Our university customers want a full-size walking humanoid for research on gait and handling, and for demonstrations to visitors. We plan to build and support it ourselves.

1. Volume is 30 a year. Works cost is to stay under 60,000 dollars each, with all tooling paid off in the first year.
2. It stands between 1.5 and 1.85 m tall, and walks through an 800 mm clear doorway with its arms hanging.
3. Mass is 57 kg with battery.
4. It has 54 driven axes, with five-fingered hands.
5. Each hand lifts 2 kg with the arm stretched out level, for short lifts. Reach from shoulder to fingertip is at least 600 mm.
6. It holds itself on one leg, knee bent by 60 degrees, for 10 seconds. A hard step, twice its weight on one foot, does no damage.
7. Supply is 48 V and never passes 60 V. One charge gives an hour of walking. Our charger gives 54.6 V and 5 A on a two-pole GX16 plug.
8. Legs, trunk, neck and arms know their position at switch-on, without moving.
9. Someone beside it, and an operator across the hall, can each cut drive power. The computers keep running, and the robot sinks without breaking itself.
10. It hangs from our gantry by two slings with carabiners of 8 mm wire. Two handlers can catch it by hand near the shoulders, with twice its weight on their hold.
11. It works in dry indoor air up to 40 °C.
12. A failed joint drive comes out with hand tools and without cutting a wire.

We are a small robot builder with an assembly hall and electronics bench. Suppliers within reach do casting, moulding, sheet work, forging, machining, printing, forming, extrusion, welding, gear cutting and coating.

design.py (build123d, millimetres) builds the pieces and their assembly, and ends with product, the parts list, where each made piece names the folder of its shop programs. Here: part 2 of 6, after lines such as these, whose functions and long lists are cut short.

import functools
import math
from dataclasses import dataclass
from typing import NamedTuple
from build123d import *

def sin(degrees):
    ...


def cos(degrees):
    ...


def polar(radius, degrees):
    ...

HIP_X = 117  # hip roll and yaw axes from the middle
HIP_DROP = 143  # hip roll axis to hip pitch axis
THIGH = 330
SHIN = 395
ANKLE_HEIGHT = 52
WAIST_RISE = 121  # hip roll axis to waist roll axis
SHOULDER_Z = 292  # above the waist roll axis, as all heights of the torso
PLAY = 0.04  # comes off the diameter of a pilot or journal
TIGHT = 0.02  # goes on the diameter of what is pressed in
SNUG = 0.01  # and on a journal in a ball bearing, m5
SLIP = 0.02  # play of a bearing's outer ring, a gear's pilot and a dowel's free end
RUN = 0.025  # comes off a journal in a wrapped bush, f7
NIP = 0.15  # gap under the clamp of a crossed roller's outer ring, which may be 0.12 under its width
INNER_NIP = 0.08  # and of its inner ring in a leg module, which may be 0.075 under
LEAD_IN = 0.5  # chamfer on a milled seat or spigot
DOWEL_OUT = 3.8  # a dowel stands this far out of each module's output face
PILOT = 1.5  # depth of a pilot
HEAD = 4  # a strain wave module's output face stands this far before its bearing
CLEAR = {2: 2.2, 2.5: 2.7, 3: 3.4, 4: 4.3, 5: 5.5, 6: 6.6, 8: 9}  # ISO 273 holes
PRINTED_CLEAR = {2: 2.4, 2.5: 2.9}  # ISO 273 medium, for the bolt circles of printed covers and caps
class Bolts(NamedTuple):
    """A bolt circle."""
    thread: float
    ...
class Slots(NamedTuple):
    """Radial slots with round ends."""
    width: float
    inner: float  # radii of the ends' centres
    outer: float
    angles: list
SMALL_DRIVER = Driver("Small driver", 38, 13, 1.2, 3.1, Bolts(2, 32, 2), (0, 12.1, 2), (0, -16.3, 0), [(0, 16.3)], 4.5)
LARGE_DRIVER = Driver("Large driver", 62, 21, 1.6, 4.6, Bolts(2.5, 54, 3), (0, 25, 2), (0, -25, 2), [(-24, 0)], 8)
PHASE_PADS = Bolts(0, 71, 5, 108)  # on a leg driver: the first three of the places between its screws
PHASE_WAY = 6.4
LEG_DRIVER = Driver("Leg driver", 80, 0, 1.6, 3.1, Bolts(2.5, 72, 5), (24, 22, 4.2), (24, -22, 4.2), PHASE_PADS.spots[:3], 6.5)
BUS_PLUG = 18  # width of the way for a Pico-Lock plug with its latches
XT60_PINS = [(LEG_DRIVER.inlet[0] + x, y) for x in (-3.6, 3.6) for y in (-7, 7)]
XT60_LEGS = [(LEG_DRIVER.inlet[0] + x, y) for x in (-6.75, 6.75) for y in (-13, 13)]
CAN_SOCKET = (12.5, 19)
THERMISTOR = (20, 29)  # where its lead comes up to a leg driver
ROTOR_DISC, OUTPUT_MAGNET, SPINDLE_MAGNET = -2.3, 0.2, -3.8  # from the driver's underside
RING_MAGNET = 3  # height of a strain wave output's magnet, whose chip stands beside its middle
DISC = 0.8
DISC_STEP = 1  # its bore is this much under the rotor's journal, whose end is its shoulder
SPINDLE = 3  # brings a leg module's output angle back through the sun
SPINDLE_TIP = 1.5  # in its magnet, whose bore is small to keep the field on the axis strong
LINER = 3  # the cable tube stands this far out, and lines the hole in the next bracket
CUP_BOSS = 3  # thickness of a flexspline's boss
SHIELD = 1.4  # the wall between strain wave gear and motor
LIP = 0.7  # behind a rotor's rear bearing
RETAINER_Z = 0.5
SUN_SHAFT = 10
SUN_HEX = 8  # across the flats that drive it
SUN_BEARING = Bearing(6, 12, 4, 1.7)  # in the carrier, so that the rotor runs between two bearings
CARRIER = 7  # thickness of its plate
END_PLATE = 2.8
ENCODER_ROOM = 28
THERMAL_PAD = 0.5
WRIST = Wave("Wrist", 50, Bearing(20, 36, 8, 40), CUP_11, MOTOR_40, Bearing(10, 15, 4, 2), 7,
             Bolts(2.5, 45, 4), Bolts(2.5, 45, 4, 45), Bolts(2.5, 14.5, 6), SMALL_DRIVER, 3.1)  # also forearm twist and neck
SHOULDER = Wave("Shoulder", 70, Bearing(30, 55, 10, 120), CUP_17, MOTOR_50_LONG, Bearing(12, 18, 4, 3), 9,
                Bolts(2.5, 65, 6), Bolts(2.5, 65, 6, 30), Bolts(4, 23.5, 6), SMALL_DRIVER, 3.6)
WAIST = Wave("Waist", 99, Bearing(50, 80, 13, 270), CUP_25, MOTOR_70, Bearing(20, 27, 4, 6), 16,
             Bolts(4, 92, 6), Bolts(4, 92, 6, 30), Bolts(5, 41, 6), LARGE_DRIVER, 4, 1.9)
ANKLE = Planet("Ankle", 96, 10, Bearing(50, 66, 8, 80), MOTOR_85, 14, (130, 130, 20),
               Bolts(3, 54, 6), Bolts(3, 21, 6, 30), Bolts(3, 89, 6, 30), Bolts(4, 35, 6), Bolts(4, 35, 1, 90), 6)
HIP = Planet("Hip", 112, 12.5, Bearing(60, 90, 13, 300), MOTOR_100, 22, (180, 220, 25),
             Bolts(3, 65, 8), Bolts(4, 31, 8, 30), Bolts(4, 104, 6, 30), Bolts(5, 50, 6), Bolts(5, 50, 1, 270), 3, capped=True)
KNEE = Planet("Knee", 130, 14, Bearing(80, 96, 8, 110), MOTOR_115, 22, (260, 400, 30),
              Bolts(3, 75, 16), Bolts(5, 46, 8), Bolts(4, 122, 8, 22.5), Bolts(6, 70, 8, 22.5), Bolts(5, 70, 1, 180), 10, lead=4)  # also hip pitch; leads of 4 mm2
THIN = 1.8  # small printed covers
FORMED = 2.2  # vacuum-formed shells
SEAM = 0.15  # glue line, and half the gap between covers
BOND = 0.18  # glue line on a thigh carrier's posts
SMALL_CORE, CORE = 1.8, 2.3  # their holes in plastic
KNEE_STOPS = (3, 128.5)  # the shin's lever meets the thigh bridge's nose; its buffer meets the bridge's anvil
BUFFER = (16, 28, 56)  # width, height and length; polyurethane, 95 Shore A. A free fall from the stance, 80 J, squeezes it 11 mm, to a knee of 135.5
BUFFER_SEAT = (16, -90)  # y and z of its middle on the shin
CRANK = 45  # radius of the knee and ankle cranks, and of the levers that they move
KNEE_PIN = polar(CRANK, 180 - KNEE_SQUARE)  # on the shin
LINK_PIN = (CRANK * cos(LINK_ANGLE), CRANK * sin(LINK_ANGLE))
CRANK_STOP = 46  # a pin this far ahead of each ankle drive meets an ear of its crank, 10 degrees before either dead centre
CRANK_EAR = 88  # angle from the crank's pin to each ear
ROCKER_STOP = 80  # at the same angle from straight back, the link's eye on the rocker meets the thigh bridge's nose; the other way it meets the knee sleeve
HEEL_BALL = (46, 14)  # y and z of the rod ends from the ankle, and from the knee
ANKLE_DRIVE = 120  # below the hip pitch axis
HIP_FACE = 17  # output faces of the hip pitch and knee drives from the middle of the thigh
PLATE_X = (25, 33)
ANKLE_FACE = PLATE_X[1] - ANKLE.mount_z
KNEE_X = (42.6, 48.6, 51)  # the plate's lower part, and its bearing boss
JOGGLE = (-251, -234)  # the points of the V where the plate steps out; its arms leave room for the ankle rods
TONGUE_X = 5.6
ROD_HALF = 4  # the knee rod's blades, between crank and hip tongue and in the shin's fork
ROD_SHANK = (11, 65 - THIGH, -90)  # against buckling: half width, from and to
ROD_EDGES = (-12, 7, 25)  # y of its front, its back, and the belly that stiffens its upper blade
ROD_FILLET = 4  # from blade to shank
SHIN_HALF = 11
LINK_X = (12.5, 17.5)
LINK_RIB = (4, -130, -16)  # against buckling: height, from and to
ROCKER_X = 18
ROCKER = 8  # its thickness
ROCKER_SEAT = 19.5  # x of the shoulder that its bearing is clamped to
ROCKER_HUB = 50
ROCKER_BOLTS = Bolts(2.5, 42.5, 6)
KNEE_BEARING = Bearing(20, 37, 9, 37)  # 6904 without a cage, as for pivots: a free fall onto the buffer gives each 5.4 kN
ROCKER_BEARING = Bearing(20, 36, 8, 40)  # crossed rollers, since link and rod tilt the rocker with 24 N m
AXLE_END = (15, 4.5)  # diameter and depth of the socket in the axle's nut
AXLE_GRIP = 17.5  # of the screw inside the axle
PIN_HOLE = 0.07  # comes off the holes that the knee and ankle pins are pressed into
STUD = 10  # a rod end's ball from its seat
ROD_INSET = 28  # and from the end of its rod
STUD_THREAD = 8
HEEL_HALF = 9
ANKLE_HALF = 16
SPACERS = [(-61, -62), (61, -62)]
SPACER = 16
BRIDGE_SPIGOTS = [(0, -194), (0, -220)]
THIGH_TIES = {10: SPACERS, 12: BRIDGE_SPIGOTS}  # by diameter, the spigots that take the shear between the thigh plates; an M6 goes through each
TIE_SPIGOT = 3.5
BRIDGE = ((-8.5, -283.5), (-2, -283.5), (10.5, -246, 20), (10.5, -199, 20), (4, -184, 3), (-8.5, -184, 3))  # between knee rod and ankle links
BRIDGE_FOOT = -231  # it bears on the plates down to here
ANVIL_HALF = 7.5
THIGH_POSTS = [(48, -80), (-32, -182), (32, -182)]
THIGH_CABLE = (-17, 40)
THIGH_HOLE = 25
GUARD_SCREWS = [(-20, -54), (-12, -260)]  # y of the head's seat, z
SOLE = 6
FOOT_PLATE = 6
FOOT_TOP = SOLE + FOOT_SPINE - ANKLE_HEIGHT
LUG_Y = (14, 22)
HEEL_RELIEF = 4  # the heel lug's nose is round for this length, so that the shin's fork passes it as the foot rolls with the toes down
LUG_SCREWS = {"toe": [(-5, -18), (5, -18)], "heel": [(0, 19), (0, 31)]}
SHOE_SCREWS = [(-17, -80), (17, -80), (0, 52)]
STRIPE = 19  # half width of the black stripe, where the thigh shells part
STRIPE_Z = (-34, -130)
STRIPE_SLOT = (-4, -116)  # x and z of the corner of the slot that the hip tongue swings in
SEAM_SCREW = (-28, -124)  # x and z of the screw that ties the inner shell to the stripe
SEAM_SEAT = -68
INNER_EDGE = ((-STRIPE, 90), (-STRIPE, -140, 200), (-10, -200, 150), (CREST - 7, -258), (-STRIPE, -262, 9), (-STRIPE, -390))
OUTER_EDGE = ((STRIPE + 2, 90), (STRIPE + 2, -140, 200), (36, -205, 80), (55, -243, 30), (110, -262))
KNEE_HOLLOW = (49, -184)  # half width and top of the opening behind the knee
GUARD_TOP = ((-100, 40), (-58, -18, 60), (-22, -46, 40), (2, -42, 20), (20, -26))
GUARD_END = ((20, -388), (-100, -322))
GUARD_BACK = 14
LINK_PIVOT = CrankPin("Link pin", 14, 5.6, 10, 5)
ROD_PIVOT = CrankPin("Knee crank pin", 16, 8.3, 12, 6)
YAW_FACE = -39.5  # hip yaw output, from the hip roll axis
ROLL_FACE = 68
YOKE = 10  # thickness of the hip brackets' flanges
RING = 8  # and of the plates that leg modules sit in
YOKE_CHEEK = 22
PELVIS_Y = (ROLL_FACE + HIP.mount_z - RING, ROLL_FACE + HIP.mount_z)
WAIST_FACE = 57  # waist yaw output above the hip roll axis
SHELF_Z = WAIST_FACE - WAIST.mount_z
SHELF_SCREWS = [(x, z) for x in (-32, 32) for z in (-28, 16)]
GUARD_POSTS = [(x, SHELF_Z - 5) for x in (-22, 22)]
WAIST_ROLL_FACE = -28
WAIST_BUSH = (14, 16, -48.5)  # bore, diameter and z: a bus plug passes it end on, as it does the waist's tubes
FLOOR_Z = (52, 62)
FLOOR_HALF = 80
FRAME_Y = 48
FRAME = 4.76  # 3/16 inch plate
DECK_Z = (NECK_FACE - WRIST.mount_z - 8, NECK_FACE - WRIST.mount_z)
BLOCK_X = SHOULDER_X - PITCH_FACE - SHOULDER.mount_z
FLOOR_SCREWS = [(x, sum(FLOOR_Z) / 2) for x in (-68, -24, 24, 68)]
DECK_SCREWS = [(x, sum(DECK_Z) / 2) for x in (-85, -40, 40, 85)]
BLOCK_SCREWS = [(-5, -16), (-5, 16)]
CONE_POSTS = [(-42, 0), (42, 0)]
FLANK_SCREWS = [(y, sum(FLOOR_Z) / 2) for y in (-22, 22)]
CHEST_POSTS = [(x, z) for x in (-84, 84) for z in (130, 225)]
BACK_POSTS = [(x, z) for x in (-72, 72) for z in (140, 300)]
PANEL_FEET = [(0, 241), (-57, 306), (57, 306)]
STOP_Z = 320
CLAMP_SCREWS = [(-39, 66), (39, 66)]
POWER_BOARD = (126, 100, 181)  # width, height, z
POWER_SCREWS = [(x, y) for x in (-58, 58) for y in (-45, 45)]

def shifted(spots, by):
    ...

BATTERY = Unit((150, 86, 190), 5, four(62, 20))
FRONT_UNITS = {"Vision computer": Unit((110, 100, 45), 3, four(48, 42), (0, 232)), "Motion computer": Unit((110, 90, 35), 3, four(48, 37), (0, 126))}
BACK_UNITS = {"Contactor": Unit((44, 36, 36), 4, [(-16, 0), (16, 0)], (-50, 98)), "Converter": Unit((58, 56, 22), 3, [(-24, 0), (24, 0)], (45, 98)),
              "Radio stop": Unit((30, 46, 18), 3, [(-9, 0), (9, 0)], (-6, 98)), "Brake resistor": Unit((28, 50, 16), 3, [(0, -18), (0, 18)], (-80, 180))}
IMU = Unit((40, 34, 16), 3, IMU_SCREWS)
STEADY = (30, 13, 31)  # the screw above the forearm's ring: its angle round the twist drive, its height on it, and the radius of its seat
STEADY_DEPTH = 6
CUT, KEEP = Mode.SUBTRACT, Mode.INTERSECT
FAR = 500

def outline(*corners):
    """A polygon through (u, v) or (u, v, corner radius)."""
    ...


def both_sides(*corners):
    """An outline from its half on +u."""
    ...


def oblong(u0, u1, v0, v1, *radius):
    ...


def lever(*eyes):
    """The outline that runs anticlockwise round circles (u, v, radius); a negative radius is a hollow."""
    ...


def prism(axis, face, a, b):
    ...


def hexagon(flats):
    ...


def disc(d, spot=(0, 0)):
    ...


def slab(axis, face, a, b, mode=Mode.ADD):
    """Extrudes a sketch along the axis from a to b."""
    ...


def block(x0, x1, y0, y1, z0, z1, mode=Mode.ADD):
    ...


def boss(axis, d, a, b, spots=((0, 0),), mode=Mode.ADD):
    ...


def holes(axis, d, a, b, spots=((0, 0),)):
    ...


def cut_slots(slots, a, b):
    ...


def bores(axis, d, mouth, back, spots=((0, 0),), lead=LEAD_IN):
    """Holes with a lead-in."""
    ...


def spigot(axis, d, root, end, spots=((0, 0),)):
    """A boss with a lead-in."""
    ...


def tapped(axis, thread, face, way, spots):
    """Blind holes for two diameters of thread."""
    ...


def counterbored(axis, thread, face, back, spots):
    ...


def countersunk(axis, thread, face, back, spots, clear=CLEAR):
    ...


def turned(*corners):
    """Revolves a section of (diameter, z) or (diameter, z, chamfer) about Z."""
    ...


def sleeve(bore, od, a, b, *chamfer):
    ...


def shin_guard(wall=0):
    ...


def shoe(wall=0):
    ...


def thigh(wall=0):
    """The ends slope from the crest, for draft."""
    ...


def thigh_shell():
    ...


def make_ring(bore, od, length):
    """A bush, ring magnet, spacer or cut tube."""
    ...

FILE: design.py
def make_wave_generator(m):
    """Its hub points into the cup, and a collar stops it on the rotor's front bearing."""
    cam, hub, collar = 2.54 * m.gear.size - 1.3, m.plug + 5, m.rotor_bearing.bore + 1.6
    with BuildPart() as plug:
        turned((m.plug, m.ring_z - 3), (hub, m.ring_z - 3), (hub, m.ring_z), (cam, m.ring_z), (cam, m.shield_z), (collar, m.shield_z), (collar, m.front_z), (m.plug, m.front_z))
    return plug.part


def make_ring_gear(m):
    inside, rim, end = m.gear_od - 7, m.ring_bolts.pcd + 8, m.rotor_end - 3
    with BuildPart() as ring:
        turned((inside, m.flange_end + 0.5), (m.gear_od, m.flange_end + 0.5), (m.gear_od, m.web_end), (rim, m.web_end), (rim, m.web_end + 3.8),
               (m.gear_od, m.web_end + 3.8), (m.gear_od, end), (SUN_SHAFT + 0.1, end), (SUN_SHAFT + 0.1, end - 2), (inside, end - 2))
        holes("Z", m.ring_bolts.thread, m.web_end, m.web_end + 3.8, m.ring_bolts.spots)
        spigot("Z", m.ring_dowels.thread, m.web_end, m.flange_end + 0.5, m.ring_dowels.spots)
    return ring.part


def make_planet_carrier(m):
    """Both stages of planets, without their teeth. Like the ring gear, it comes with its dowels."""
    inside, start, end = m.gear_od - 7.1, m.flange_end + CARRIER, m.rotor_end - 5.5
    planet, middle = (inside - m.sun - 0.2) / 2, (start + end) / 2
    spots = Bolts(0, inside - planet - 0.1, 4).spots
    with BuildPart() as carrier:
        boss("Z", inside, m.flange_end, start)
        holes("Z", m.carrier_bolts.thread, m.flange_end, start, m.carrier_bolts.spots)
        spigot("Z", m.carrier_dowels.thread, m.flange_end, m.floor_z + 0.3, m.carrier_dowels.spots)
        holes("Z", SUN_BEARING.od - 1.5, m.flange_end, start)
        holes("Z", SUN_BEARING.od + SLIP, start - SUN_BEARING.width, start)
        boss("Z", 5, start, end, spots)
        boss("Z", planet, start + 1, middle + 1, spots)
        sleeve(m.sun + 0.6, inside - 0.4, middle + 1, middle + 2)  # the first stage's carrier
        boss("Z", planet, middle + 2, end, spots)
    return carrier.part


def make_sun_gear(m):
    shoulder = m.flange_end + CARRIER
    with BuildPart() as sun:
        spigot("Z", SUN_BEARING.bore + SNUG, shoulder, shoulder - SUN_BEARING.width - LEAD_IN)
        boss("Z", SUN_BEARING.bore + 1.6, shoulder, shoulder + 0.5)
        boss("Z", m.sun, shoulder + 0.5, m.rotor_end - 5.5)
        boss("Z", SUN_SHAFT, m.rotor_end - 5.5, m.rotor_end - 2)
        slab("Z", hexagon(SUN_HEX - PLAY), m.rotor_end - 2, m.board_z + SPINDLE_MAGNET - 0.5)
        holes("Z", SPINDLE + 0.5, 0, FAR)
    return sun.part


# ---------------------------------------------------------------- strain wave module


def make_nose(m):
    """Clamps the output bearing's outer ring."""
    with BuildPart() as nose:
        turned((m.flange + 3, 2), (m.bearing.od + 4, 2, 0.4), (m.bearing.od + 4, m.tie_z), (m.od, m.tie_z), (m.od, m.nose_end - NIP, 0.3),
               (m.race, m.nose_end - NIP, 0.3), (m.race, HEAD), (m.flange + 3, HEAD))
        holes("Z", CLEAR[m.ties.thread], m.tie_z, m.nose_end, m.ties.spots)
    return nose.part


def steady_seat():
    """On a wrist module's axis, looking out along the screw that steadies the forearm's cover."""
    return Rot(0, 0, STEADY[0]) * Plane.YZ.shift_origin((0, 0, STEADY[1])).location


def make_gear_housing(m):
    room = math.ceil(2.54 * m.gear.size + 2)
    with BuildPart() as housing:
        turned((m.race, m.nose_end, 0.3), (m.od, m.nose_end, 0.3), (m.od, m.seam_z, 0.3), (m.gear.od + PLAY, m.seam_z, 0.3),
               (m.gear.od + PLAY, m.ring_z), (room, m.ring_z), (room, m.bearing_end), (m.race, m.bearing_end))
        holes("Z", CLEAR[m.ties.thread], m.nose_end, m.seam_z, m.ties.spots)
        holes("Z", m.gear.ring_bolts.thread, m.ring_z, m.ring_z - 3 * m.gear.ring_bolts.thread, m.gear.ring_bolts.spots)
        if m is WRIST:
            add(steady_seat() * prism("Z", disc(2), m.od / 2 - STEADY_DEPTH, FAR), mode=CUT)
    return housing.part


def make_bearing_shield(m):
    """Carries the rotor's locating bearing, whose seals keep the gear's grease out of the motor; its lip takes the wave generator's thrust."""
    race, relief, back = m.rotor_bearing.od + SLIP, math.ceil(2.54 * m.gear.size + 1), m.shield_z + SHIELD
    end = min(m.front_z + m.rotor_bearing.width, m.stack_z - 2.4)
    with BuildPart() as shield:
        turned((race - 1.5, m.shield_z + 0.4), (relief, m.shield_z + 0.4), (relief, m.shield_z), (m.gear.od, m.shield_z), (m.gear.od, back, 0.3),
               (race + 5, back), (race + 5, end), (race, end, 0.3), (race, m.front_z), (race - 1.5, m.front_z))
        holes("Z", CLEAR[m.gear.ring_bolts.thread], m.shield_z, back, m.gear.ring_bolts.spots)
        if not m.stepped:
            cut_slots(m.head_pockets, m.head_z, back)
    return shield.part


def make_motor_housing(m, notched=True):
    seat, coils, shoulder = m.motor.od + PLAY, m.motor.od - 2, m.stack_z + m.motor.stack
    race, lip, ledge = m.rotor_bearing.od + SLIP, m.lip_z, m.driver.bolts.pcd - 5
    if m.stepped:
        outside = [(m.od, m.mount_z), (m.pilot - PLAY, m.mount_z), (m.pilot - PLAY, m.board_z, 1)]
        mouth = [(seat, m.coil_z, 0.3), (m.gear.od + PLAY, m.coil_z)]
    else:
        outside, mouth = [(m.od, m.mount_z, 0.3), (m.pilot, m.mount_z, 0.3), (m.pilot, m.board_z)], []
    with BuildPart() as housing:
        turned((m.gear.od + PLAY, m.seam_z, 0.3), (m.od, m.seam_z, 0.3), *outside, (ledge, m.board_z), (ledge, lip + LIP), (race - 2.5, lip + LIP),
               (race - 2.5, lip), (race, lip), (race, m.wall_z, 0.3), (coils, m.wall_z), (coils, shoulder), (seat, shoulder), *mouth)
        if m.stepped:
            holes("Z", m.ties.thread, m.seam_z, m.mount_z, m.ties.spots + m.mount.spots)
        else:
            holes("Z", m.ties.thread, m.seam_z, m.seam_z + 9, m.ties.spots)
            tapped("Z", m.mount.thread, m.mount_z, -1, m.mount.spots)
        holes("Z", m.driver.bolts.thread, m.wall_z, m.board_z, m.driver.bolts.spots)
        holes("Z", m.driver.lead_hole, m.wall_z, m.board_z, m.driver.leads + [m.driver.outlet[:2]] * (m.driver is SMALL_DRIVER))
        if notched and not m.stepped:
            block(-BUS_PLUG / 2, BUS_PLUG / 2, 0, FAR, m.board_z + m.driver.thickness, FAR, CUT)
    return housing.part


def make_wave_flange(m):
    """Its spigot centres the flexspline. Its back is faced flush with the inner ring of its own bearing, so that the screws draw nothing over air."""
    seat, back, pilot, end = m.bearing.bore + SNUG, m.bearing_end, m.gear.bore - SLIP, m.cup_z + CUP_BOSS - 0.5
    with BuildPart() as flange:
        turned((m.tube + 0.1, 0, 0.3), (m.flange - PLAY, 0, 0.3), (m.flange - PLAY, HEAD), (seat, HEAD), (seat, back, 0.3), (pilot, back), (pilot, end, 0.3), (m.tube + 0.1, end))
        holes("Z", m.output.thread, 0, back, m.screws)
        holes("Z", m.gear.boss_bolts.thread, 0, back, m.gear.boss_bolts.spots)
        holes("Z", m.dowel.thread - TIGHT, 0, back, m.dowel.spots)
    return flange.part


def make_clamp_disc(m):
    """Ground on both faces, it lies flat between flange and flexspline; its rim keeps the output bearing's inner ring on its press seat."""
    with BuildPart() as clamp:
        sleeve(m.gear.bore + 0.1, m.flange, 0, m.disc)
        holes("Z", m.dowel.thread + 0.2, 0, m.disc, m.dowel.spots)
        holes("Z", CLEAR[m.gear.boss_bolts.thread] + 0.1, 0, m.disc, m.gear.boss_bolts.spots)
    return clamp.part


def disc_seat(m):
    """The end of a rotor's journal: a shoulder that squares the encoder disc and sets its gap to the chip, and a spigot that centres it."""
    z, d = m.board_z + ROTOR_DISC, m.rotor_bearing.bore - DISC_STEP - PLAY
    return [(m.rotor_bearing.bore + SNUG, z), (d, z), (d, z + DISC + 0.1, 0.2)]


def make_rotor_shaft(m):
    """The front bearing locates it; the rear one slides in its housing, against a wave washer."""
    journal, shoulder, seat, bore = m.rotor_bearing.bore + SNUG, m.rotor_bearing.bore + 1.6, m.motor.bore - PLAY, m.tube + 0.5
    front, collar, end = m.front_z + m.rotor_bearing.width, m.stack_z + m.motor.stack + 2, disc_seat(m)
    with BuildPart() as shaft:
        turned((bore, m.ring_z - 3), (m.plug + TIGHT, m.ring_z - 3, 0.3), (m.plug + TIGHT, m.front_z), (journal, m.front_z + 0.4), (journal, front), (shoulder, front),
               (shoulder, front + 0.5), (seat, front + 0.5, 0.3), (seat, collar), (seat + 3, collar), (seat + 3, collar + 1.5), (shoulder, collar + 1.5),
               (shoulder, m.rear_z), (journal, m.rear_z), *end, (bore, end[-1][1]))
    return shaft.part


def make_cable_tube(m):
    """Shields the cables from the rotor, and brings the output's angle back to the driver. It is bonded in on a centring mandrel.
    In stainless steel, 5 N from the cable move its tip 0.025."""
    return make_ring(m.tube - 1, m.tube, round(LINER + m.board_z + OUTPUT_MAGNET + RING_MAGNET, 1))


# ---------------------------------------------------------------- planetary module


def make_planet_housing(m):
    seat, coils, web, rim = m.motor.od + PLAY, m.motor.od - 2.4, m.flange_end + 0.5, m.wall_z + 1
    if m.capped:
        front, ledge, tap = [(m.od, m.face_z, 0.3)], m.bearing.od - 7, (m.face_z, m.face_z + 11)
    else:
        front, ledge, tap = [(m.pilot - PLAY, m.face_z, 0.5), (m.pilot - PLAY, m.mount_z), (m.od, m.mount_z)], m.bearing.od - 2.4, (m.mount_z, m.mount_z + 8.5)
    with BuildPart() as housing:
        turned((m.race, m.face_z, 0.3), *front, (m.od, rim, 0.3), (seat, rim, 0.3), (seat, m.stack_z), (coils, m.stack_z), (coils, m.web_end, 3.5),
               (m.gear_od + PLAY, m.web_end, 0.3), (m.gear_od + PLAY, web), (ledge, web), (ledge, m.bearing_end), (m.race, m.bearing_end))
        countersunk("Z", m.ring_bolts.thread, web, m.web_end, m.ring_bolts.spots)
        cut_slots(m.ring_slots, web, m.web_end)
        tapped("Z", m.retainer_bolts.thread, m.face_z, 1, m.retainer_bolts.spots)
        holes("Z", m.mount.thread, *tap, m.mount.spots)
        tapped("Z", m.end_bolts.thread, rim, -1, m.end_bolts.spots)
    return housing.part


def make_bearing_retainer(m):
    """It bears on the outer ring alone."""
    lip, back = m.bearing.od - 7, m.face_z - NIP
    with BuildPart() as retainer:
        if m.capped:
            turned((lip, RETAINER_Z), (m.pilot - PLAY, RETAINER_Z, 0.8), (m.pilot - PLAY, m.mount_z), (m.od, m.mount_z), (m.od, back), (m.race, back, 0.3),
                   (m.race, m.bearing_z), (lip, m.bearing_z))
            holes("Z", CLEAR[m.mount.thread], m.mount_z, back, m.mount.spots)
        else:
            sleeve(lip, m.pilot - 0.2, RETAINER_Z, back)
        countersunk("Z", m.retainer_bolts.thread, m.retainer_z, back, m.retainer_bolts.spots)
    return retainer.part


def make_planet_flange(m):
    """Its lip lies behind the bearing's inner ring; the next link's screws draw the output ring against the front of it."""
    seat, lip, bore = m.bearing.bore + SNUG, m.bearing.bore + 5, SPINDLE + SLIP
    with BuildPart() as flange:
        turned((m.pocket, INNER_NIP, 0.3), (seat, INNER_NIP, 0.5), (seat, m.bearing_end), (lip, m.bearing_end), (lip, m.flange_end, 0.3),
               (bore, m.flange_end), (bore, m.floor_z, 0.3), (m.pocket, m.floor_z))
        holes("Z", m.output.thread, 0, 13 if m.capped else m.flange_end, m.screws)
        holes("Z", m.dowel.thread - TIGHT, 0, m.flange_end, m.dowel.spots)
        holes("Z", CLEAR[m.carrier_bolts.thread], m.floor_z, m.flange_end, m.carrier_bolts.spots)
        holes("Z", m.carrier_dowels.thread + SLIP, m.floor_z, m.flange_end, m.carrier_dowels.spots[:1])
        cut_slots(m.carrier_slot, m.floor_z, m.flange_end)
    return flange.part


def make_output_ring(m):
    with BuildPart() as ring:
        turned((m.bearing.bore - SNUG, 0), (m.flange, 0), (m.flange, m.bearing_z), (m.bearing.bore - SNUG, m.bearing_z, 0.3))
    return ring.part


def make_rotor_hub(m, broached=True):
    """A bell over the gear set, which carries the magnets and drives the sun by a bonded hexagon."""
    seat, journal, rim, web = m.motor.bore - PLAY, m.rotor_bearing.bore, m.stack_z - 2, m.rotor_end + 1
    shoulder, end, bore = m.wall_z - m.rotor_bearing.width, disc_seat(m), SUN_HEX - 0.3
    with BuildPart() as hub:
        turned((m.gear_od + 2, rim), (seat, rim, 0.4), (seat, m.rotor_end), (seat + 3, m.rotor_end), (seat + 3, web), (journal + 2, web), (journal + 2, shoulder),
               (journal + SNUG, shoulder), *end, (bore, end[-1][1]), (bore, m.rotor_end - 2, 0.6), (m.gear_od + 2, m.rotor_end - 2))
        if broached:
            slab("Z", hexagon(SUN_HEX), 0, FAR, CUT)
    return hub.part


def make_spindle(m):
    """Its tip centres the magnet, and its shoulder sets the gap to the chip."""
    shoulder = m.board_z + SPINDLE_MAGNET - m.floor_z
    with BuildPart() as spindle:
        turned((0, 0), (SPINDLE, 0), (SPINDLE, shoulder), (SPINDLE_TIP, shoulder), (SPINDLE_TIP, shoulder + 2, 0.2), (0, shoulder + 2))
    return spindle.part


def cut_pin_ways(a, b):
    """For the pins that stand out under a leg driver."""
    holes("Z", 5.5, a, b, XT60_PINS)
    holes("Z", 4.5, a, b, XT60_LEGS)
    holes("Z", LEG_DRIVER.lead_hole, a, b, LEG_DRIVER.leads)


def make_end_plate(m, slots=True):
    """Carries the rotor's rear bearing, and is the driver's heat sink. The motor's leads pass it straight over the windings, so that it stands between them and the rotor."""
    race, front, lip, back = m.rotor_bearing.od + SLIP, m.wall_z - m.rotor_bearing.width, m.wall_z + LIP, m.wall_z + END_PLATE
    with BuildPart() as plate:
        turned((race, front, 0.3), (ENCODER_ROOM + 5, front, 2.5), (ENCODER_ROOM + 5, m.wall_z), (m.motor.od, m.wall_z, 0.3), (m.motor.od, m.wall_z + 1),
               (m.od, m.wall_z + 1), (m.od, back, 1.2 if m is KNEE else 0.3), (ENCODER_ROOM, back), (ENCODER_ROOM, lip), (race - 1.5, lip), (race - 1.5, m.wall_z), (race, m.wall_z))
        holes("Z", CLEAR[m.end_bolts.thread], m.wall_z, back, m.end_bolts.spots)
        holes("Z", m.driver.bolts.thread, m.wall_z, back, m.driver.bolts.spots)
        cut_pin_ways(m.wall_z, back)
        if m.slotted:
            for pattern in m.lead_slots * slots:
                cut_slots(pattern, m.wall_z, back)
        else:
            holes("Z", 4.5, m.wall_z, back, [THERMISTOR])
    return plate.part


def make_thermal_pad():
    with BuildPart() as pad:
        sleeve(ENCODER_ROOM, LEG_DRIVER.od, 0, THERMAL_PAD)
        holes("Z", 3, 0, THERMAL_PAD, LEG_DRIVER.bolts.spots)
        holes("Z", 4.5, 0, THERMAL_PAD, [THERMISTOR])
        cut_pin_ways(0, THERMAL_PAD)
    return pad.part


def make_driver_board(driver):
    with BuildPart() as board:
        sleeve(driver.bore, driver.od, 0, driver.thickness)
        holes("Z", CLEAR[driver.bolts.thread], 0, driver.thickness, driver.bolts.spots)
    return board.part

def make_driver_cap(driver):
    roof, eye = driver.thickness + driver.room, max(driver.bore - 3, 0)
    with BuildPart() as cap:
        turned((driver.od + 1, 0.1), (driver.od + 4, 0.1), (driver.od + 4, roof + 1.2, 1), (eye, roof + 1.2), (eye, roof), (driver.od + 1, roof))
        boss("Z", 2.5 * driver.bolts.thread, driver.thickness, roof, driver.bolts.spots)
        countersunk("Z", driver.bolts.thread, roof + 1.2, 0, driver.bolts.spots, PRINTED_CLEAR)
        for way in (1, -1):  # the sockets lie open, with their plugs' latches
            if driver is LEG_DRIVER:
                block(driver.inlet[0] - 9, FAR, way * 3.8, way * FAR, 0, FAR, CUT)
                block(CAN_SOCKET[0] - 3.5, FAR, way * (CAN_SOCKET[1] - 4), way * (CAN_SOCKET[1] + 4), 0, FAR, CUT)
            elif way > 0 or driver is LARGE_DRIVER:
                block(-BUS_PLUG / 2, BUS_PLUG / 2, way * (driver.inlet[1] - 6), way * FAR, driver.thickness, FAR, CUT)
        if driver.bore:
            block(-6, 6, -FAR, 0, driver.thickness, FAR, CUT)  # the lead to the hollow shaft
        else:
            block(0, driver.bolts.pcd / 2 - 4, -3.5, 3.5, roof, roof + 2.2)  # stiffens the tongue between the sockets
            cut_slots(Slots(PHASE_WAY, PHASE_PADS.pcd / 2, driver.od, PHASE_PADS.angles[:3]), 0, FAR)  # the motor's leads
    return cap.part


# ---------------------------------------------------------------- pelvis and hip


def mirrored(part, plane=Plane.YZ):
    with BuildPart() as other:
        add(mirror(part, plane, mode=Mode.PRIVATE))
    return other.part


def quarter_turned(spots):
    return [(-v, u) for u, v in spots]


def make_pelvis_plate():
    with BuildPart() as plate:
        slab("Y", lever((HIP_X, 0, 60), (0, 160, -120), (-HIP_X, 0, 60), (0, -160, -120)), *PELVIS_Y)
        for x in (-HIP_X, HIP_X):
            bores("Y", HIP.pilot, *PELVIS_Y[::-1], [(x, 0)])
            holes("Y", CLEAR[HIP.mount.thread], *PELVIS_Y, shifted(HIP.mount.spots, (x, 0)))
        holes("Y", CLEAR[6], *PELVIS_Y, SHELF_SCREWS)
        holes("Y", CLEAR[IMU.thread], *PELVIS_Y, shifted(IMU.spots, (0, 32)))
    return plate.part


def make_pelvis_shelf():
    """Carries the waist yaw drive between the hips."""
    with BuildPart() as shelf:
        slab("Z", both_sides((30, -58, 6), (49, -38, 10), (49, PELVIS_Y[0])), SHELF_Z - YOKE, SHELF_Z)
        block(-49, 49, PELVIS_Y[0] - 12, PELVIS_Y[0], -38, 26)
        bores("Z", WAIST.pilot, SHELF_Z, SHELF_Z - YOKE)
        holes("Z", CLEAR[WAIST.mount.thread], SHELF_Z - YOKE, SHELF_Z, WAIST.mount.spots)
        holes("Y", 6, PELVIS_Y[0] - 12, PELVIS_Y[0], SHELF_SCREWS)
        tapped("Y", 3, -58, 1, GUARD_POSTS)
    return shelf.part


def make_pelvis_guard():
    def body(wall):
        plan = both_sides((0, -94 + wall), (44, -90 + wall), (118 - wall, -76 + wall), (142 - wall, -66 + wall), (142 - wall, -60 + wall))
        front = both_sides((36 - wall, -56 + wall), (42 - wall, -44 + wall), (108 - wall, -36 + wall), (140 - wall, 12), (122 - wall, 36 - wall), (60, 34 - wall), (36, 22 - wall))
        return prism("Z", plan, -FAR, FAR) & prism("Y", front, -FAR, FAR)

    with BuildPart() as guard:
        add(body(0))
        add(body(3), mode=CUT)
        boss("Y", 11, -90.5, -58, GUARD_POSTS)
        holes("Y", CLEAR[3], -FAR, 0, GUARD_POSTS)
        holes("Y", 6.4, -FAR, -62, GUARD_POSTS)
    return guard.part


def make_hip_yoke():
    """From the hip roll output to the hip yaw drive; two cheeks beside that drive carry the leg's pitch moment."""
    top, face, half = YAW_FACE + HIP.mount_z, ROLL_FACE - YOKE, HIP.od / 2 + 0.5
    with BuildPart() as yoke:
        slab("Z", both_sides((half, -half, half - 0.5), (half, 38, 20), (38, ROLL_FACE)), top - RING, top + YOKE_CHEEK)
        block(-FAR, FAR, -FAR, 22, top, FAR, CUT)
        holes("Z", 2 * half, top, FAR)
        slab("Z", oblong(-27, 27, 0, face, 9), top, FAR, CUT)
        slab("Y", lever((0, 0, 33), (0, -80, 33)), face, ROLL_FACE)
        block(-FAR, FAR, -FAR, ROLL_FACE, top - RING, FAR, KEEP)
        spigot("Y", HIP.pocket - PLAY, ROLL_FACE, ROLL_FACE + PILOT)
        holes("Y", 30, face, FAR)
        bores("Y", HIP.dowel.thread + SLIP, ROLL_FACE, face, [(0, HIP.dowel.pcd / 2)], 0.3)
        counterbored("Y", HIP.output.thread, face, ROLL_FACE, HIP.output.spots)
        bores("Z", HIP.pilot, top, top - RING)
        holes("Z", CLEAR[HIP.mount.thread], top - RING, top, HIP.mount.spots)
    return yoke.part


def make_hip_tongue():
    """From the hip yaw output down into the thigh, to the hip pitch output."""
    top = HIP_DROP + YAW_FACE
    with BuildPart() as tongue:
        neck = top - YOKE - 8
        slab("X", lever((0, 0, 43), (42, 50, -20), (28, neck, -8), (100, neck + 28, 20), (-100, neck + 28, 20), (-28, neck, -8), (-42, 50, -20)), -HIP_FACE, -TONGUE_X)
        block(-FAR, FAR, -FAR, FAR, top - YOKE, FAR, CUT)
        boss("Z", HIP.flange, top - YOKE, top)
        spigot("Z", HIP.pocket - PLAY, top, top + PILOT)
        bores("Z", HIP.dowel.thread + SLIP, top, top - YOKE, quarter_turned(HIP.dowel.spots), 0.3)
        holes("Z", CLEAR[HIP.output.thread], top - YOKE, top, quarter_turned(HIP.output.spots))
        spigot("X", KNEE.pocket - PLAY, -HIP_FACE, -HIP_FACE - PILOT)
        bores("X", KNEE.dowel.thread + SLIP, -HIP_FACE, -TONGUE_X, KNEE.dowel.spots, 0.3)
        holes("X", 40, -FAR, 0)
        counterbored("X", KNEE.output.thread, -TONGUE_X, -HIP_FACE, KNEE.output.spots)
    return tongue.part


# ---------------------------------------------------------------- thigh


def make_thigh_plate():
    inner, outer = PLATE_X
    hip_seat, knee, ankle = HIP_FACE + KNEE.mount_z, [(0, -THIGH)], (0, -ANKLE_DRIVE)
    with BuildPart() as plate:
        slab("X", lever((0, 0, 66), (*SPACERS[0], SPACER / 2), (0, -THIGH, 24), (*SPACERS[1], SPACER / 2)), inner, KNEE_X[1])
        slab("X", both_sides((0, JOGGLE[1], 9), (FAR, JOGGLE[1] + FAR)), outer, FAR, CUT)
        slab("X", both_sides((0, JOGGLE[0], 20), (100, JOGGLE[0] + 100), (100, -FAR)), 0, KNEE_X[0], CUT)
        holes("X", KNEE.od + 4, hip_seat, outer)
        boss("X", 45, KNEE_X[2] - KNEE_BEARING.width - 1, KNEE_X[2], knee)
        bores("X", KNEE.pilot, hip_seat, inner)
        holes("X", CLEAR[KNEE.mount.thread], inner, outer, KNEE.mount.spots)
        bores("X", ANKLE.pilot, outer, inner, [ankle])
        bores("X", 6 - TIGHT, inner, outer, [(side * CRANK_STOP, -ANKLE_DRIVE) for side in (-1, 1)], 0.3)  # the plate serves either way round
        counterbored("X", ANKLE.mount.thread, inner, outer, shifted(ANKLE.mount.spots, ankle))
        holes("X", KNEE_BEARING.od - 3, 0, FAR, knee)
        bores("X", KNEE_BEARING.od - TIGHT, KNEE_X[2], KNEE_X[2] - KNEE_BEARING.width, knee)
        slab("X", lever((0, -268, 16), (0, -284, 15)), 0, FAR, CUT)
        for d, spots in THIGH_TIES.items():
            bores("X", d, inner, inner + TIE_SPIGOT + 0.7, spots, 0.3)
            holes("X", CLEAR[6], inner, outer, spots)
        holes("X", 2.5, inner, outer, [(-THIGH_POSTS[0][0], THIGH_POSTS[0][1]), *THIGH_POSTS])
    return plate.part


def make_post(d, length, thread):
    """A bar that is tapped at both ends."""
    with BuildPart() as post:
        boss("Z", d, 0, length)
        tapped("Z", thread, 0, 1, [(0, 0)])
        tapped("Z", thread, length, -1, [(0, 0)])
    return post.part


def make_thigh_spacer():
    """At its screws' 12 kN its shoulders stay shut up to 33 N m."""
    length = 2 * PLATE_X[0]
    with BuildPart() as spacer:
        boss("Z", SPACER, 0, length)
        for face, way in ((0, -1), (length, 1)):
            spigot("Z", min(THIGH_TIES) - PLAY, face, face + way * TIE_SPIGOT)
            tapped("Z", 6, face + way * TIE_SPIGOT, -way, [(0, 0)])
    return spacer.part


def folded(sketch, knee):
    """A sketch on the shin, as the thigh sees it at that angle."""
    return Pos(0, -THIGH) * Rot(0, 0, knee) * sketch


def make_thigh_bridge():
    """Ties the thigh plates above the knee. Its nose stops the straightened shin and both rockers, and its anvil, between the links, takes the knee buffer."""
    half, face, (y, z), tip = PLATE_X[0], BUFFER_SEAT[0] + BUFFER[1], polar(CRANK, ROCKER_STOP), BRIDGE[0]
    start, end = (BUFFER_SEAT[1] + way * (BUFFER[2] / 2 + 2) for way in (1, -1))
    anvil = [tuple(folded(Pos(*spot), KNEE_STOPS[1]).position)[:2] for spot in ((face, start), (face, end), (face + 10, end))]
    with BuildPart() as bridge:
        slab("X", outline(*BRIDGE), -half, half)
        slab("X", Pos(y, z - ANKLE_DRIVE) * link_outline(), -FAR, FAR, CUT)
        slab("X", outline(tip, (tip[0] + 5.5, tip[1]), *anvil, BRIDGE[-2][:2], BRIDGE[-1]), -ANVIL_HALF, ANVIL_HALF)
        slab("X", folded(shin_outline(), KNEE_STOPS[0]), -FAR, FAR, CUT)
        for way in (-1, 1):
            block(way * (LINK_X[1] - 0.5), way * FAR, -FAR, FAR, -FAR, BRIDGE_FOOT, CUT)
            for spot, play in zip(BRIDGE_SPIGOTS, (PLAY, 2 * PLAY)):
                spigot("X", max(THIGH_TIES) - play, way * half, way * (half + TIE_SPIGOT), [spot])
            tapped("X", 6, way * (half + TIE_SPIGOT), -way, BRIDGE_SPIGOTS)
    return bridge.part


def make_knee_buffer():
    width, height, length = BUFFER
    with BuildPart() as buffer:
        block(-width / 2, width / 2, 0, height, -length / 2, length / 2)
    return buffer.part


def pin_spigot(pin, axis, face, back, spot):
    """It stands on the crank's lower face, and is tapped right through."""
    end = face - pin.depth + 0.2
    spigot(axis, pin.spigot - PLAY, face, end, [spot])
    holes(axis, pin.thread, end, back, [spot])


def make_knee_crank():
    """In the frame of its drive, as the ankle crank."""
    thick = HIP_FACE - ROD_HALF - 0.2
    with BuildPart() as crank:
        slab("Z", lever((0, 0, 43), (CRANK, 0, 11)), -thick, 0)
        spigot("Z", KNEE.pocket - PLAY, 0, PILOT)
        holes("Z", 44, -thick, PILOT)
        counterbored("Z", KNEE.output.thread, -thick, 0, KNEE.output.spots)
        bores("Z", KNEE.dowel.thread + SLIP, 0, -thick, KNEE.dowel.spots, 0.3)
        pin_spigot(ROD_PIVOT, "Z", -thick, 0, (CRANK, 0))
    return crank.part


def make_ankle_crank():
    thick, u, v = ANKLE_FACE - ROCKER_X, CRANK_STOP * cos(CRANK_EAR), CRANK_STOP * sin(CRANK_EAR)
    with BuildPart() as crank:
        slab("Z", lever((CRANK, 0, 10), (30, 32, -15), (u, v, 5), (0, 0, ANKLE.flange / 2), (u, -v, 5), (30, -32, -15)), -thick, 0)
        spigot("Z", ANKLE.pocket - PLAY, 0, PILOT)
        holes("Z", 20, -thick, PILOT)
        countersunk("Z", ANKLE.output.thread, -thick, 0, ANKLE.output.spots)
        bores("Z", ANKLE.dowel.thread + SLIP, 0, -thick, ANKLE.dowel.spots, 0.3)
        pin_spigot(LINK_PIVOT, "Z", -thick, 0, (CRANK, 0))
    return crank.part


def make_crank_pin(pin):
    """Its foot, at z = 0, is clamped on the crank's face; its head keeps the link on. The cone is for an ISO 10642 screw."""
    top, hole, cone = pin.length + pin.head, CLEAR[pin.thread], 2.24 * pin.thread
    with BuildPart() as cap:
        turned((pin.spigot, 0), (pin.d - RUN, 0, 0.3), (pin.d - RUN, pin.length), (pin.d + 5, pin.length), (pin.d + 5, top), (cone, top),
               (hole, top - (cone - hole) / 2), (hole, pin.depth), (pin.spigot, pin.depth))
    return cap.part


def make_bush(d, length):
    """A wrapped bush, at the middle of its tolerance once it is pressed in."""
    return make_ring(d + 0.025, d + 2 + 2 * TIGHT, length)


def rod_outline():
    """Hollow in front, where it passes the spacer, and behind, where it passes bridge and knee axle."""
    front, back, belly = ROD_EDGES
    return lever((0, 0, 13.5), (*SPACERS[0], -CRANK - SPACER / 2 - 1), (front + 20, -104, 20), (front + 20, 30 - THIGH, 20), (0, -THIGH, 11),
                 (back + 20, 17 - THIGH, -20), (back + 40, -145, -40), (belly - 30, -78, 30))


def make_knee_rod():
    """A stout shank, with a blade at each end. The drive pushes it to bend the knee."""
    half, low, high = ROD_SHANK
    with BuildPart() as rod:
        slab("X", rod_outline(), -half, half)
        for side in (-1, 1):
            for ends in ((-FAR, low), (high, FAR)):
                slab("Y", oblong(side * ROD_HALF, side * FAR, *ends, ROD_FILLET), -FAR, FAR, CUT)
        bores("X", ROD_PIVOT.d + 2, ROD_HALF, -ROD_HALF)
        bores("X", 14, ROD_HALF, -ROD_HALF, [(0, -THIGH)])
    return rod.part


def link_outline():
    length = THIGH - ANKLE_DRIVE
    return lever((0, 0, 11.5), (-36, -42, -40), (-36, 42 - length, -40), (0, -length, 11.5), (2, 32 - length, 20), (2, LINK_RIB[1], 20), (56, -92, -40), (-4, -32, 20))


def make_ankle_link():
    """The left one; it is bowed back, to pass the knee axle."""
    length, (rib, low, high) = THIGH - ANKLE_DRIVE, LINK_RIB
    with BuildPart() as link:
        slab("X", link_outline(), LINK_X[0] - rib, LINK_X[1])
        block(0, LINK_X[0], -FAR, FAR, high, FAR, CUT)
        block(0, LINK_X[0], -FAR, FAR, -FAR, low, CUT)
        bores("X", LINK_PIVOT.d + 2, *LINK_X, [(0, 0), (0, -length)])
    return link.part


def make_rocker():
    """Swings on the knee axle, and passes an ankle drive's motion on to the heel."""
    back, hub = ROCKER_X + ROCKER, ROCKER_SEAT + ROCKER_BEARING.width - NIP
    with BuildPart() as rocker:
        slab("X", lever((0, 0, ROCKER_HUB / 2), (18.5, -31, -9), (*LINK_PIN, 9), (*HEEL_BALL, 9)), ROCKER_X, back)
        boss("X", ROCKER_HUB - 1, back, hub)
        holes("X", ROCKER_BEARING.od - 5, 0, FAR)
        bores("X", ROCKER_BEARING.od + SLIP, hub, ROCKER_SEAT, lead=0.3)
        holes("X", ROCKER_BOLTS.thread, 0, FAR, ROCKER_BOLTS.spots)
        holes("X", 8, 0, FAR, [HEEL_BALL])
        pin_spigot(LINK_PIVOT, "X", ROCKER_X, back, LINK_PIN)
    return rocker.part


def make_rocker_retainer():
    with BuildPart() as retainer:
        sleeve(ROCKER_BEARING.od - 5, ROCKER_HUB, 0, 2)
        countersunk("Z", ROCKER_BOLTS.thread, 2, 0, ROCKER_BOLTS.spots)
    return retainer.part


def axle_length():
    return 2 * KNEE_X[2] - KNEE_BEARING.width + AXLE_END[1] - 0.3


def make_knee_axle():
    """Bearings, sleeves and shin slide on, and a screw inside it clamps them between its head and its nut."""
    journal, stub, end = KNEE_BEARING.bore - SLIP, AXLE_END[0] - SLIP, axle_length()
    step, seat = end - AXLE_END[1], end - AXLE_GRIP
    with BuildPart() as axle:
        turned((13.5, -1.5), (24, -1.5), (24, 0), (journal, 0), (journal, step, 1), (stub, step), (stub, end, 0.5), (CLEAR[8], end), (CLEAR[8], seat), (13.5, seat))
    return axle.part


def make_knee_sleeve(long):
    """Outside a rocker's bearing, or between it and the shin."""
    start, end = (ROCKER_SEAT + ROCKER_BEARING.width, KNEE_X[2] - KNEE_BEARING.width) if long else (SHIN_HALF, ROCKER_SEAT)
    return make_ring(KNEE_BEARING.bore + 0.1, KNEE_BEARING.bore + 3, end - start)


def make_axle_cap():
    """The axle's nut: it fills the inner bearing, and takes the axle's end."""
    (socket, depth), seat, width = AXLE_END, KNEE_BEARING.bore + SNUG, KNEE_BEARING.width
    with BuildPart() as cap:
        turned((socket, 0, 0.3), (seat, 0, 0.5), (seat, width), (24, width), (24, width + 3, 0.8), (8, width + 3), (8, depth), (socket, depth))
    return cap.part


def knee_hollow():
    return oblong(-KNEE_HOLLOW[0], KNEE_HOLLOW[0], -FAR, KNEE_HOLLOW[1], 12)


def cut_knee_hollow():
    slab("Y", knee_hollow(), 0, FAR, CUT)


def beside(edge, x):
    return outline(*edge, (x, edge[-1][1]), (x, edge[0][1]))


@functools.cache
def make_inner_thigh_shell():
    with BuildPart() as shell:
        add(thigh_shell())
        slab("Y", beside(INNER_EDGE, -120), -FAR, FAR, KEEP)
        cut_knee_hollow()
        holes("X", 5.5, -FAR, -40, THIGH_POSTS)
        holes("X", THIGH_HOLE, -FAR, -40, [THIGH_CABLE])
        holes("Y", 5.5, -FAR, 0, [SEAM_SCREW])
    return shell.part


@functools.cache
def make_outer_thigh_shell():
    with BuildPart() as shell:
        add(thigh_shell())
        slab("Y", beside(OUTER_EDGE, 120), -FAR, FAR, KEEP)
        cut_knee_hollow()
        holes("X", 5.5, 40, FAR, THIGH_POSTS)
    return shell.part


@functools.cache
def black_band():
    """What the two white shells leave of the thigh."""
    with BuildPart() as band:
        add(thigh_shell())
        inner = [(x + SEAM, z, *r) for x, z, *r in INNER_EDGE[:4]]
        outer = [(x - SEAM, z - SEAM, *r) for x, z, *r in OUTER_EDGE[::-1]]
        slab("Y", outline(*inner, (STRIPE + 2, -262), (STRIPE + 2, -390), (110, -390), *outer), -FAR, FAR, KEEP)
        cut_knee_hollow()
    return band.part


@functools.cache
def make_thigh_stripe(side):
    """In front (side -1) or behind."""
    x, z = SEAM_SCREW
    with BuildPart() as stripe:
        add(black_band())
        block(-FAR, KNEE_HOLLOW[0] - 1, 20 * side, FAR * side, *((STRIPE_Z[1], FAR) if side < 0 else (-240, STRIPE_Z[0])), KEEP)
        if side < 0:
            slab("Y", oblong(-FAR, STRIPE_SLOT[0], STRIPE_SLOT[1], FAR, 2), -FAR, 0, CUT)
            add(prism("Y", oblong(1 - STRIPE, 9 - STRIPE, z - 4, z + 4), -FAR, SEAM_SEAT + 7.5) & thigh(FORMED / 2))
            block(x - 3.5, 5 - STRIPE, SEAM_SEAT + 2, SEAM_SEAT + 7.5, z - 4, z + 4)
            holes("Y", SMALL_CORE, SEAM_SEAT, 0, [SEAM_SCREW])
    return stripe.part


@functools.cache
def make_knee_cover():
    with BuildPart() as cover:
        add(max((black_band() - prism("Z", disc(FAR), STRIPE_Z[1] - SEAM, FAR)).solids(), key=lambda solid: solid.volume))
        block(-FAR, FAR, 0, FAR, -246, FAR, CUT)
    return cover.part


@functools.cache
def make_thigh_carrier(side):
    """Bonded into the inner (side -1) or outer shell, and screwed to the thigh plate."""
    foot = side * PLATE_X[1]
    with BuildPart() as carrier:
        boss("X", 14, foot, side * 120, THIGH_POSTS)
        add(thigh(FORMED + BOND), mode=KEEP)
        slab("X", lever((0, -ANKLE_DRIVE, 54), *((*THIGH_POSTS[k], 6) for k in (1, 2, 0))), foot, foot + side * 4.5)
        if side < 0:
            x, z = SEAM_SCREW
            slab("Z", outline((foot - 4.5, -50), (foot - 4.5, SEAM_SEAT + 1.5), (foot, SEAM_SEAT), (x + 4, SEAM_SEAT), (x + 4, SEAM_SEAT + 2), (foot, SEAM_SEAT + 2), (foot, -50)), z - 4, z + 4)
            holes("Y", 2.5, -FAR, 0, [SEAM_SCREW])
        holes("X", ANKLE.od + 1, -FAR, FAR, [(0, -ANKLE_DRIVE)])
        holes("X", 3, -FAR, FAR, THIGH_POSTS)
        holes("X", 6, foot + side * 3, side * FAR, THIGH_POSTS)
    return carrier.part


# ---------------------------------------------------------------- shin and foot


def shin_outline():
    return lever((*KNEE_PIN, 12.5), (-6, -5, 24), (0, -SHIN, 11), (0, 0, 21))


def make_shin():
    ankle = [(0, -SHIN)]
    with BuildPart() as shin:
        slab("X", shin_outline(), -ANKLE_HALF, ANKLE_HALF)
        for side in (-1, 1):
            slab("Y", oblong(side * SHIN_HALF, side * FAR, 42 - SHIN, FAR, 8.5), -FAR, FAR, CUT)
        slab("Y", oblong(-5, 5, -7, FAR, 4.9), -FAR, FAR, CUT)  # the knee rod
        slab("Y", oblong(-10, 10, -FAR, 30 - SHIN, 5), -FAR, FAR, CUT)  # the ankle cross
        block(-FAR, FAR, BUFFER_SEAT[0], FAR, BUFFER_SEAT[1] - BUFFER[2] / 2 - 0.3, BUFFER_SEAT[1] + BUFFER[2] / 2 + 0.3, CUT)
        for eyes in (((-3, -140, 11), (-3, -152, 11)), ((-2, -184, 11), (-2, -238, 9)), ((-1, -280, 7), (-1, -334, 5.5))):
            slab("X", lever(*eyes), -FAR, FAR, CUT)
        bores("X", KNEE_BEARING.bore, SHIN_HALF, -FAR)
        bores("X", 12 - PIN_HOLE, SHIN_HALF, -FAR, [KNEE_PIN], 0.3)
        bores("X", 10 - PIN_HOLE, ANKLE_HALF, -FAR, ankle, 0.3)
        for y, z in GUARD_SCREWS:
            holes("Y", CLEAR[3], -FAR, y, [(0, z)])
            holes("Y", 7, y, FAR, [(0, z)])
    return shin.part


def guard_outline():
    return outline(*GUARD_TOP, *GUARD_END)


def make_shin_guard():
    with BuildPart() as guard:
        add(shin_guard())
        add(shin_guard(FORMED), mode=CUT)
        slab("X", guard_outline(), -FAR, FAR, KEEP)
        block(-FAR, FAR, GUARD_BACK, FAR, -FAR, FAR, CUT)
    return guard.part


def make_guard_rim():
    """The guard's turned-in lip is bonded on, since it would not leave the forming tool"""
    with BuildPart() as rim:
        add(shin_guard(FORMED + SEAM))
        slab("X", outline(*GUARD_TOP, *((y, z - 3.5, *r) for y, z, *r in GUARD_TOP[::-1])), -FAR, FAR, KEEP)
        add(shin_guard(8), mode=CUT)
        block(-FAR, FAR, -38, FAR, -FAR, FAR, CUT)
    return rim.part


def make_guard_rib():
    spots = [(0, z) for y, z in GUARD_SCREWS]
    with BuildPart() as rib:
        boss("Y", 14, -FAR, 0, spots)
        block(-2, 2, -FAR, -36, spots[1][1], spots[0][1])
        add(shin_guard(FORMED + SEAM), mode=KEEP)
        slab("X", shin_outline(), -FAR, FAR, CUT)
        for y, z in GUARD_SCREWS:
            holes("Y", CORE, y - 18, 0, [(0, z)])
    return rib.part


def make_ball_stud():
    with BuildPart() as stud:
        Sphere(8)
        block(-FAR, FAR, -FAR, FAR, 4.5, FAR, CUT)
        boss("Z", 8, -STUD - STUD_THREAD, 0)
        slab("Z", hexagon(11), -STUD, 3 - STUD)
    return stud.part


def make_rod_eye():
    with BuildPart() as eye:
        boss("Z", 22, -3.5, 3.5)
        boss("X", 6.5, 0, 16)
        boss("X", 8, 16, ROD_INSET + 14)
        Sphere(8.04, mode=CUT)
    return eye.part


def make_ankle_cross():
    """Its journals, along z, are the roll axis."""
    with BuildPart() as cross:
        end, shoulder, d = LUG_Y[1], LUG_Y[0] - 0.05, 12 - RUN
        turned((0, -end), (d, -end, 0.5), (d, -shoulder), (24, -shoulder, 2), (24, shoulder, 2), (d, shoulder), (d, end, 0.5), (0, end))
        block(-9.95, 9.95, -FAR, FAR, -FAR, FAR, KEEP)
        holes("X", 12, -FAR, FAR)
    return cross.part


def make_toe_lug():
    with BuildPart() as lug:
        slab("Y", lever((0, 0, 9.5), (0, -80, 9.5)), -LUG_Y[1], -LUG_Y[0])
        block(-FAR, FAR, -FAR, FAR, -FAR, FOOT_TOP, CUT)
        bores("Y", 14, -LUG_Y[0], -FAR)
        holes("Y", 22, -FAR, 0, [(-17, -10.5), (17, -10.5)])  # clears the shin as the foot rolls
        tapped("Z", 4, FOOT_TOP, 1, LUG_SCREWS["toe"])
    return lug.part


def make_heel_lug():
    y, z = HEEL_BALL
    with BuildPart() as lug:
        slab("X", outline((LUG_Y[0], FOOT_TOP), (36, FOOT_TOP), (36, -12, 10), (y + 9, z - 5, 8), (y + 9, z + 9, 8), (y - 6, z + 9, 8), (27, 10, 9), (LUG_Y[0], 10)),
             -HEEL_HALF, HEEL_HALF)
        slab("Y", oblong(-FAR, FAR, 0, FAR) - disc(2 * HEEL_HALF), 0, LUG_Y[0] + HEEL_RELIEF, CUT)
        bores("Y", 14, LUG_Y[0], LUG_Y[1] + 2)
        holes("X", 8, -FAR, FAR, [HEEL_BALL])
        tapped("Z", 4, FOOT_TOP, 1, LUG_SCREWS["heel"])
    return lug.part


def footprint(inset):
    return both_sides((27 - inset, -138 + inset, 33 - inset), (45 - inset, -88, 70), (27 - inset, 0, 150), (27 - inset, 71 - inset, 26 - inset))


def make_foot_plate():
    low = SOLE - ANKLE_HEIGHT
    with BuildPart() as plate:
        slab("Z", footprint(5), low, low + FOOT_PLATE)
        slab("Z", both_sides((6, -92, 5), (20, -18, 40), (11, 42, 6)), low + FOOT_PLATE, FOOT_TOP)
        countersunk("Z", 4, low, FOOT_TOP, LUG_SCREWS["toe"] + LUG_SCREWS["heel"])
        counterbored("Z", 3, low, low + FOOT_PLATE, SHOE_SCREWS)
    return plate.part


def make_sole():
    with BuildPart() as sole:
        slab("Z", footprint(-2), 0, SOLE)
        for spots in LUG_SCREWS.values():  # the screws come out through the sole
            slab("Z", lever(*((*spot, 5) for spot in spots)), 0, SOLE, CUT)
        holes("Z", 7, 0, SOLE, SHOE_SCREWS)
    return sole.part


def make_shoe():
    """Its rim is z = 0."""
    with BuildPart() as upper:
        add(shoe())
        add(shoe(THIN) - [prism("Z", disc(9, spot), FOOT_PLATE, FAR) for spot in SHOE_SCREWS], mode=CUT)
        block(-FAR, FAR, -FAR, FAR, -FAR, 0.3, CUT)
        slab("Z", oblong(-12, 12, -25, 38, 4), 0, FAR, CUT)
        holes("Z", CORE, 0, FOOT_PLATE + 9, SHOE_SCREWS)
    return upper.part


# ---------------------------------------------------------------- waist and torso


def cut_output_seat(m, axis, face, back, clocked=list):
    """The pilot, bolt circle, dowel hole and cable way for a strain wave module's output."""
    way = math.copysign(1, back - face)
    bores(axis, m.flange, face - way * PILOT, face, lead=0.3)
    holes(axis, m.tube + 0.2, face, back)
    holes(axis, CLEAR[m.output.thread], face, back, clocked(m.screws))
    holes(axis, m.dowel.thread + SLIP, face, face + way * (DOWEL_OUT + 0.7), clocked(m.dowel.spots))


def make_unit(unit):
    with BuildPart() as case:
        width, depth, height = unit.size
        slab("Z", oblong(-width / 2, width / 2, -depth / 2, depth / 2, 4), 0, height)
        tapped("Z", unit.thread, 0, 1, unit.spots)
    return case.part


def make_camera(unit):
    with BuildPart() as camera:
        add(make_unit(unit))
        holes("Z", 7, unit.size[2] - 1, FAR, [(x, 0) for x in (-30, -12, 6, 30)])  # lenses
    return camera.part

def make_waist_bracket():
    """From the waist yaw output to the waist roll output."""
    low = WAIST_FACE - WAIST_RISE
    with BuildPart() as bracket:
        slab("Z", lever((0, 0, 35), (0, -80, 35)), low - PILOT, low + 7)
        slab("Y", lever((0, 0, 35), (0, -100, 35)), WAIST_ROLL_FACE - RING, WAIST_ROLL_FACE + PILOT)
        block(-FAR, FAR, WAIST_ROLL_FACE - RING, FAR, low - PILOT, FAR, KEEP)
        cut_output_seat(WAIST, "Z", low, low + 7)
        cut_output_seat(WAIST, "Y", WAIST_ROLL_FACE, WAIST_ROLL_FACE - RING)
        holes("Y", WAIST_BUSH[1] + 0.1, -FAR, 0, [(0, WAIST_BUSH[2])])
    return bracket.part


def make_torso_floor():
    """The battery's tray, with the ring that holds the waist roll drive."""
    ring = WAIST_ROLL_FACE + WAIST.mount_z
    with BuildPart() as floor:
        slab("Y", both_sides((51, -51, 50), (51, FLOOR_Z[0], 9), (FLOOR_HALF, FLOOR_Z[0]), (FLOOR_HALF, FLOOR_Z[1])), ring, ring + YOKE)
        block(-FLOOR_HALF, FLOOR_HALF, -FRAME_Y, FRAME_Y, *FLOOR_Z)
        bores("Y", WAIST.pilot, ring, ring + YOKE)
        holes("Y", CLEAR[WAIST.mount.thread], ring, ring + YOKE, WAIST.mount.spots)
        slab("Z", oblong(-48, 48, -30, 16, 12), *FLOOR_Z, CUT)
        holes("Z", CLEAR[BATTERY.thread], *FLOOR_Z, BATTERY.spots)
        for side in (-1, 1):
            tapped("Y", 5, side * FRAME_Y, -side, FLOOR_SCREWS)
            tapped("X", 3, side * FLOOR_HALF, -side, FLANK_SCREWS)
    return floor.part


def block_screws():
    return [(side * (BLOCK_X + x), SHOULDER_Z + z) for side in (-1, 1) for x, z in BLOCK_SCREWS]


def make_torso_frame(side):
    """The front (side -1) or back plate, lying flat."""
    with BuildPart() as plate:
        slab("Z", both_sides((FLOOR_HALF, FLOOR_Z[0] - 3, 3), (94, 118, 20), (94, 238, 20), (BLOCK_X + 2, SHOULDER_Z - 24, 3), (BLOCK_X + 2, SHOULDER_Z + 23, 3),
                             (108, DECK_Z[1] + 3, 6)), 0, FRAME)
        if side < 0:
            windows = [oblong(-38, 38, 76, 166, 10), oblong(-38, 38, 190, 318, 10)]
        else:  # two bars, with the stop button's leads between them, bear its tube
            windows = [oblong(-45, 45, 132, 232, 10), lever((0, STOP_Z, 11), (0, 266, 11)),
                       *(outline(*((way * x, z, 6) for x, z in ((22, 246), (66, 246), (66, 288), (48, 294), (48, 314), (22, 314)))) for way in (-1, 1))]
        for window in windows:
            slab("Z", window, 0, FRAME, CUT)
        holes("Z", CLEAR[5], 0, FRAME, FLOOR_SCREWS)
        holes("Z", 4.5, 0, FRAME, DECK_SCREWS + block_screws())
        for unit in (FRONT_UNITS if side < 0 else BACK_UNITS).values():
            holes("Z", CLEAR[unit.thread], 0, FRAME, shifted(unit.spots, unit.seat))
        holes("Z", CLEAR[3] if side < 0 else 9, 0, FRAME, CHEST_POSTS)  # the back lets a driver through
        if side > 0:
            holes("Z", 3, 0, FRAME, BACK_POSTS + PANEL_FEET + CLAMP_SCREWS + shifted(POWER_SCREWS, (0, POWER_BOARD[2])))
    return plate.part


def make_shoulder_block():
    with BuildPart() as seat:
        block(-YOKE, 0, -FRAME_Y, FRAME_Y, -36, 36)
        bores("X", SHOULDER.pilot, 0, -YOKE)
        holes("X", CLEAR[SHOULDER.mount.thread], -YOKE, 0, SHOULDER.mount.spots)
        holes("X", CLEAR[3], -YOKE, 0, CONE_POSTS)
        for side in (-1, 1):
            tapped("Y", 4, side * FRAME_Y, -side, BLOCK_SCREWS)
    return seat.part
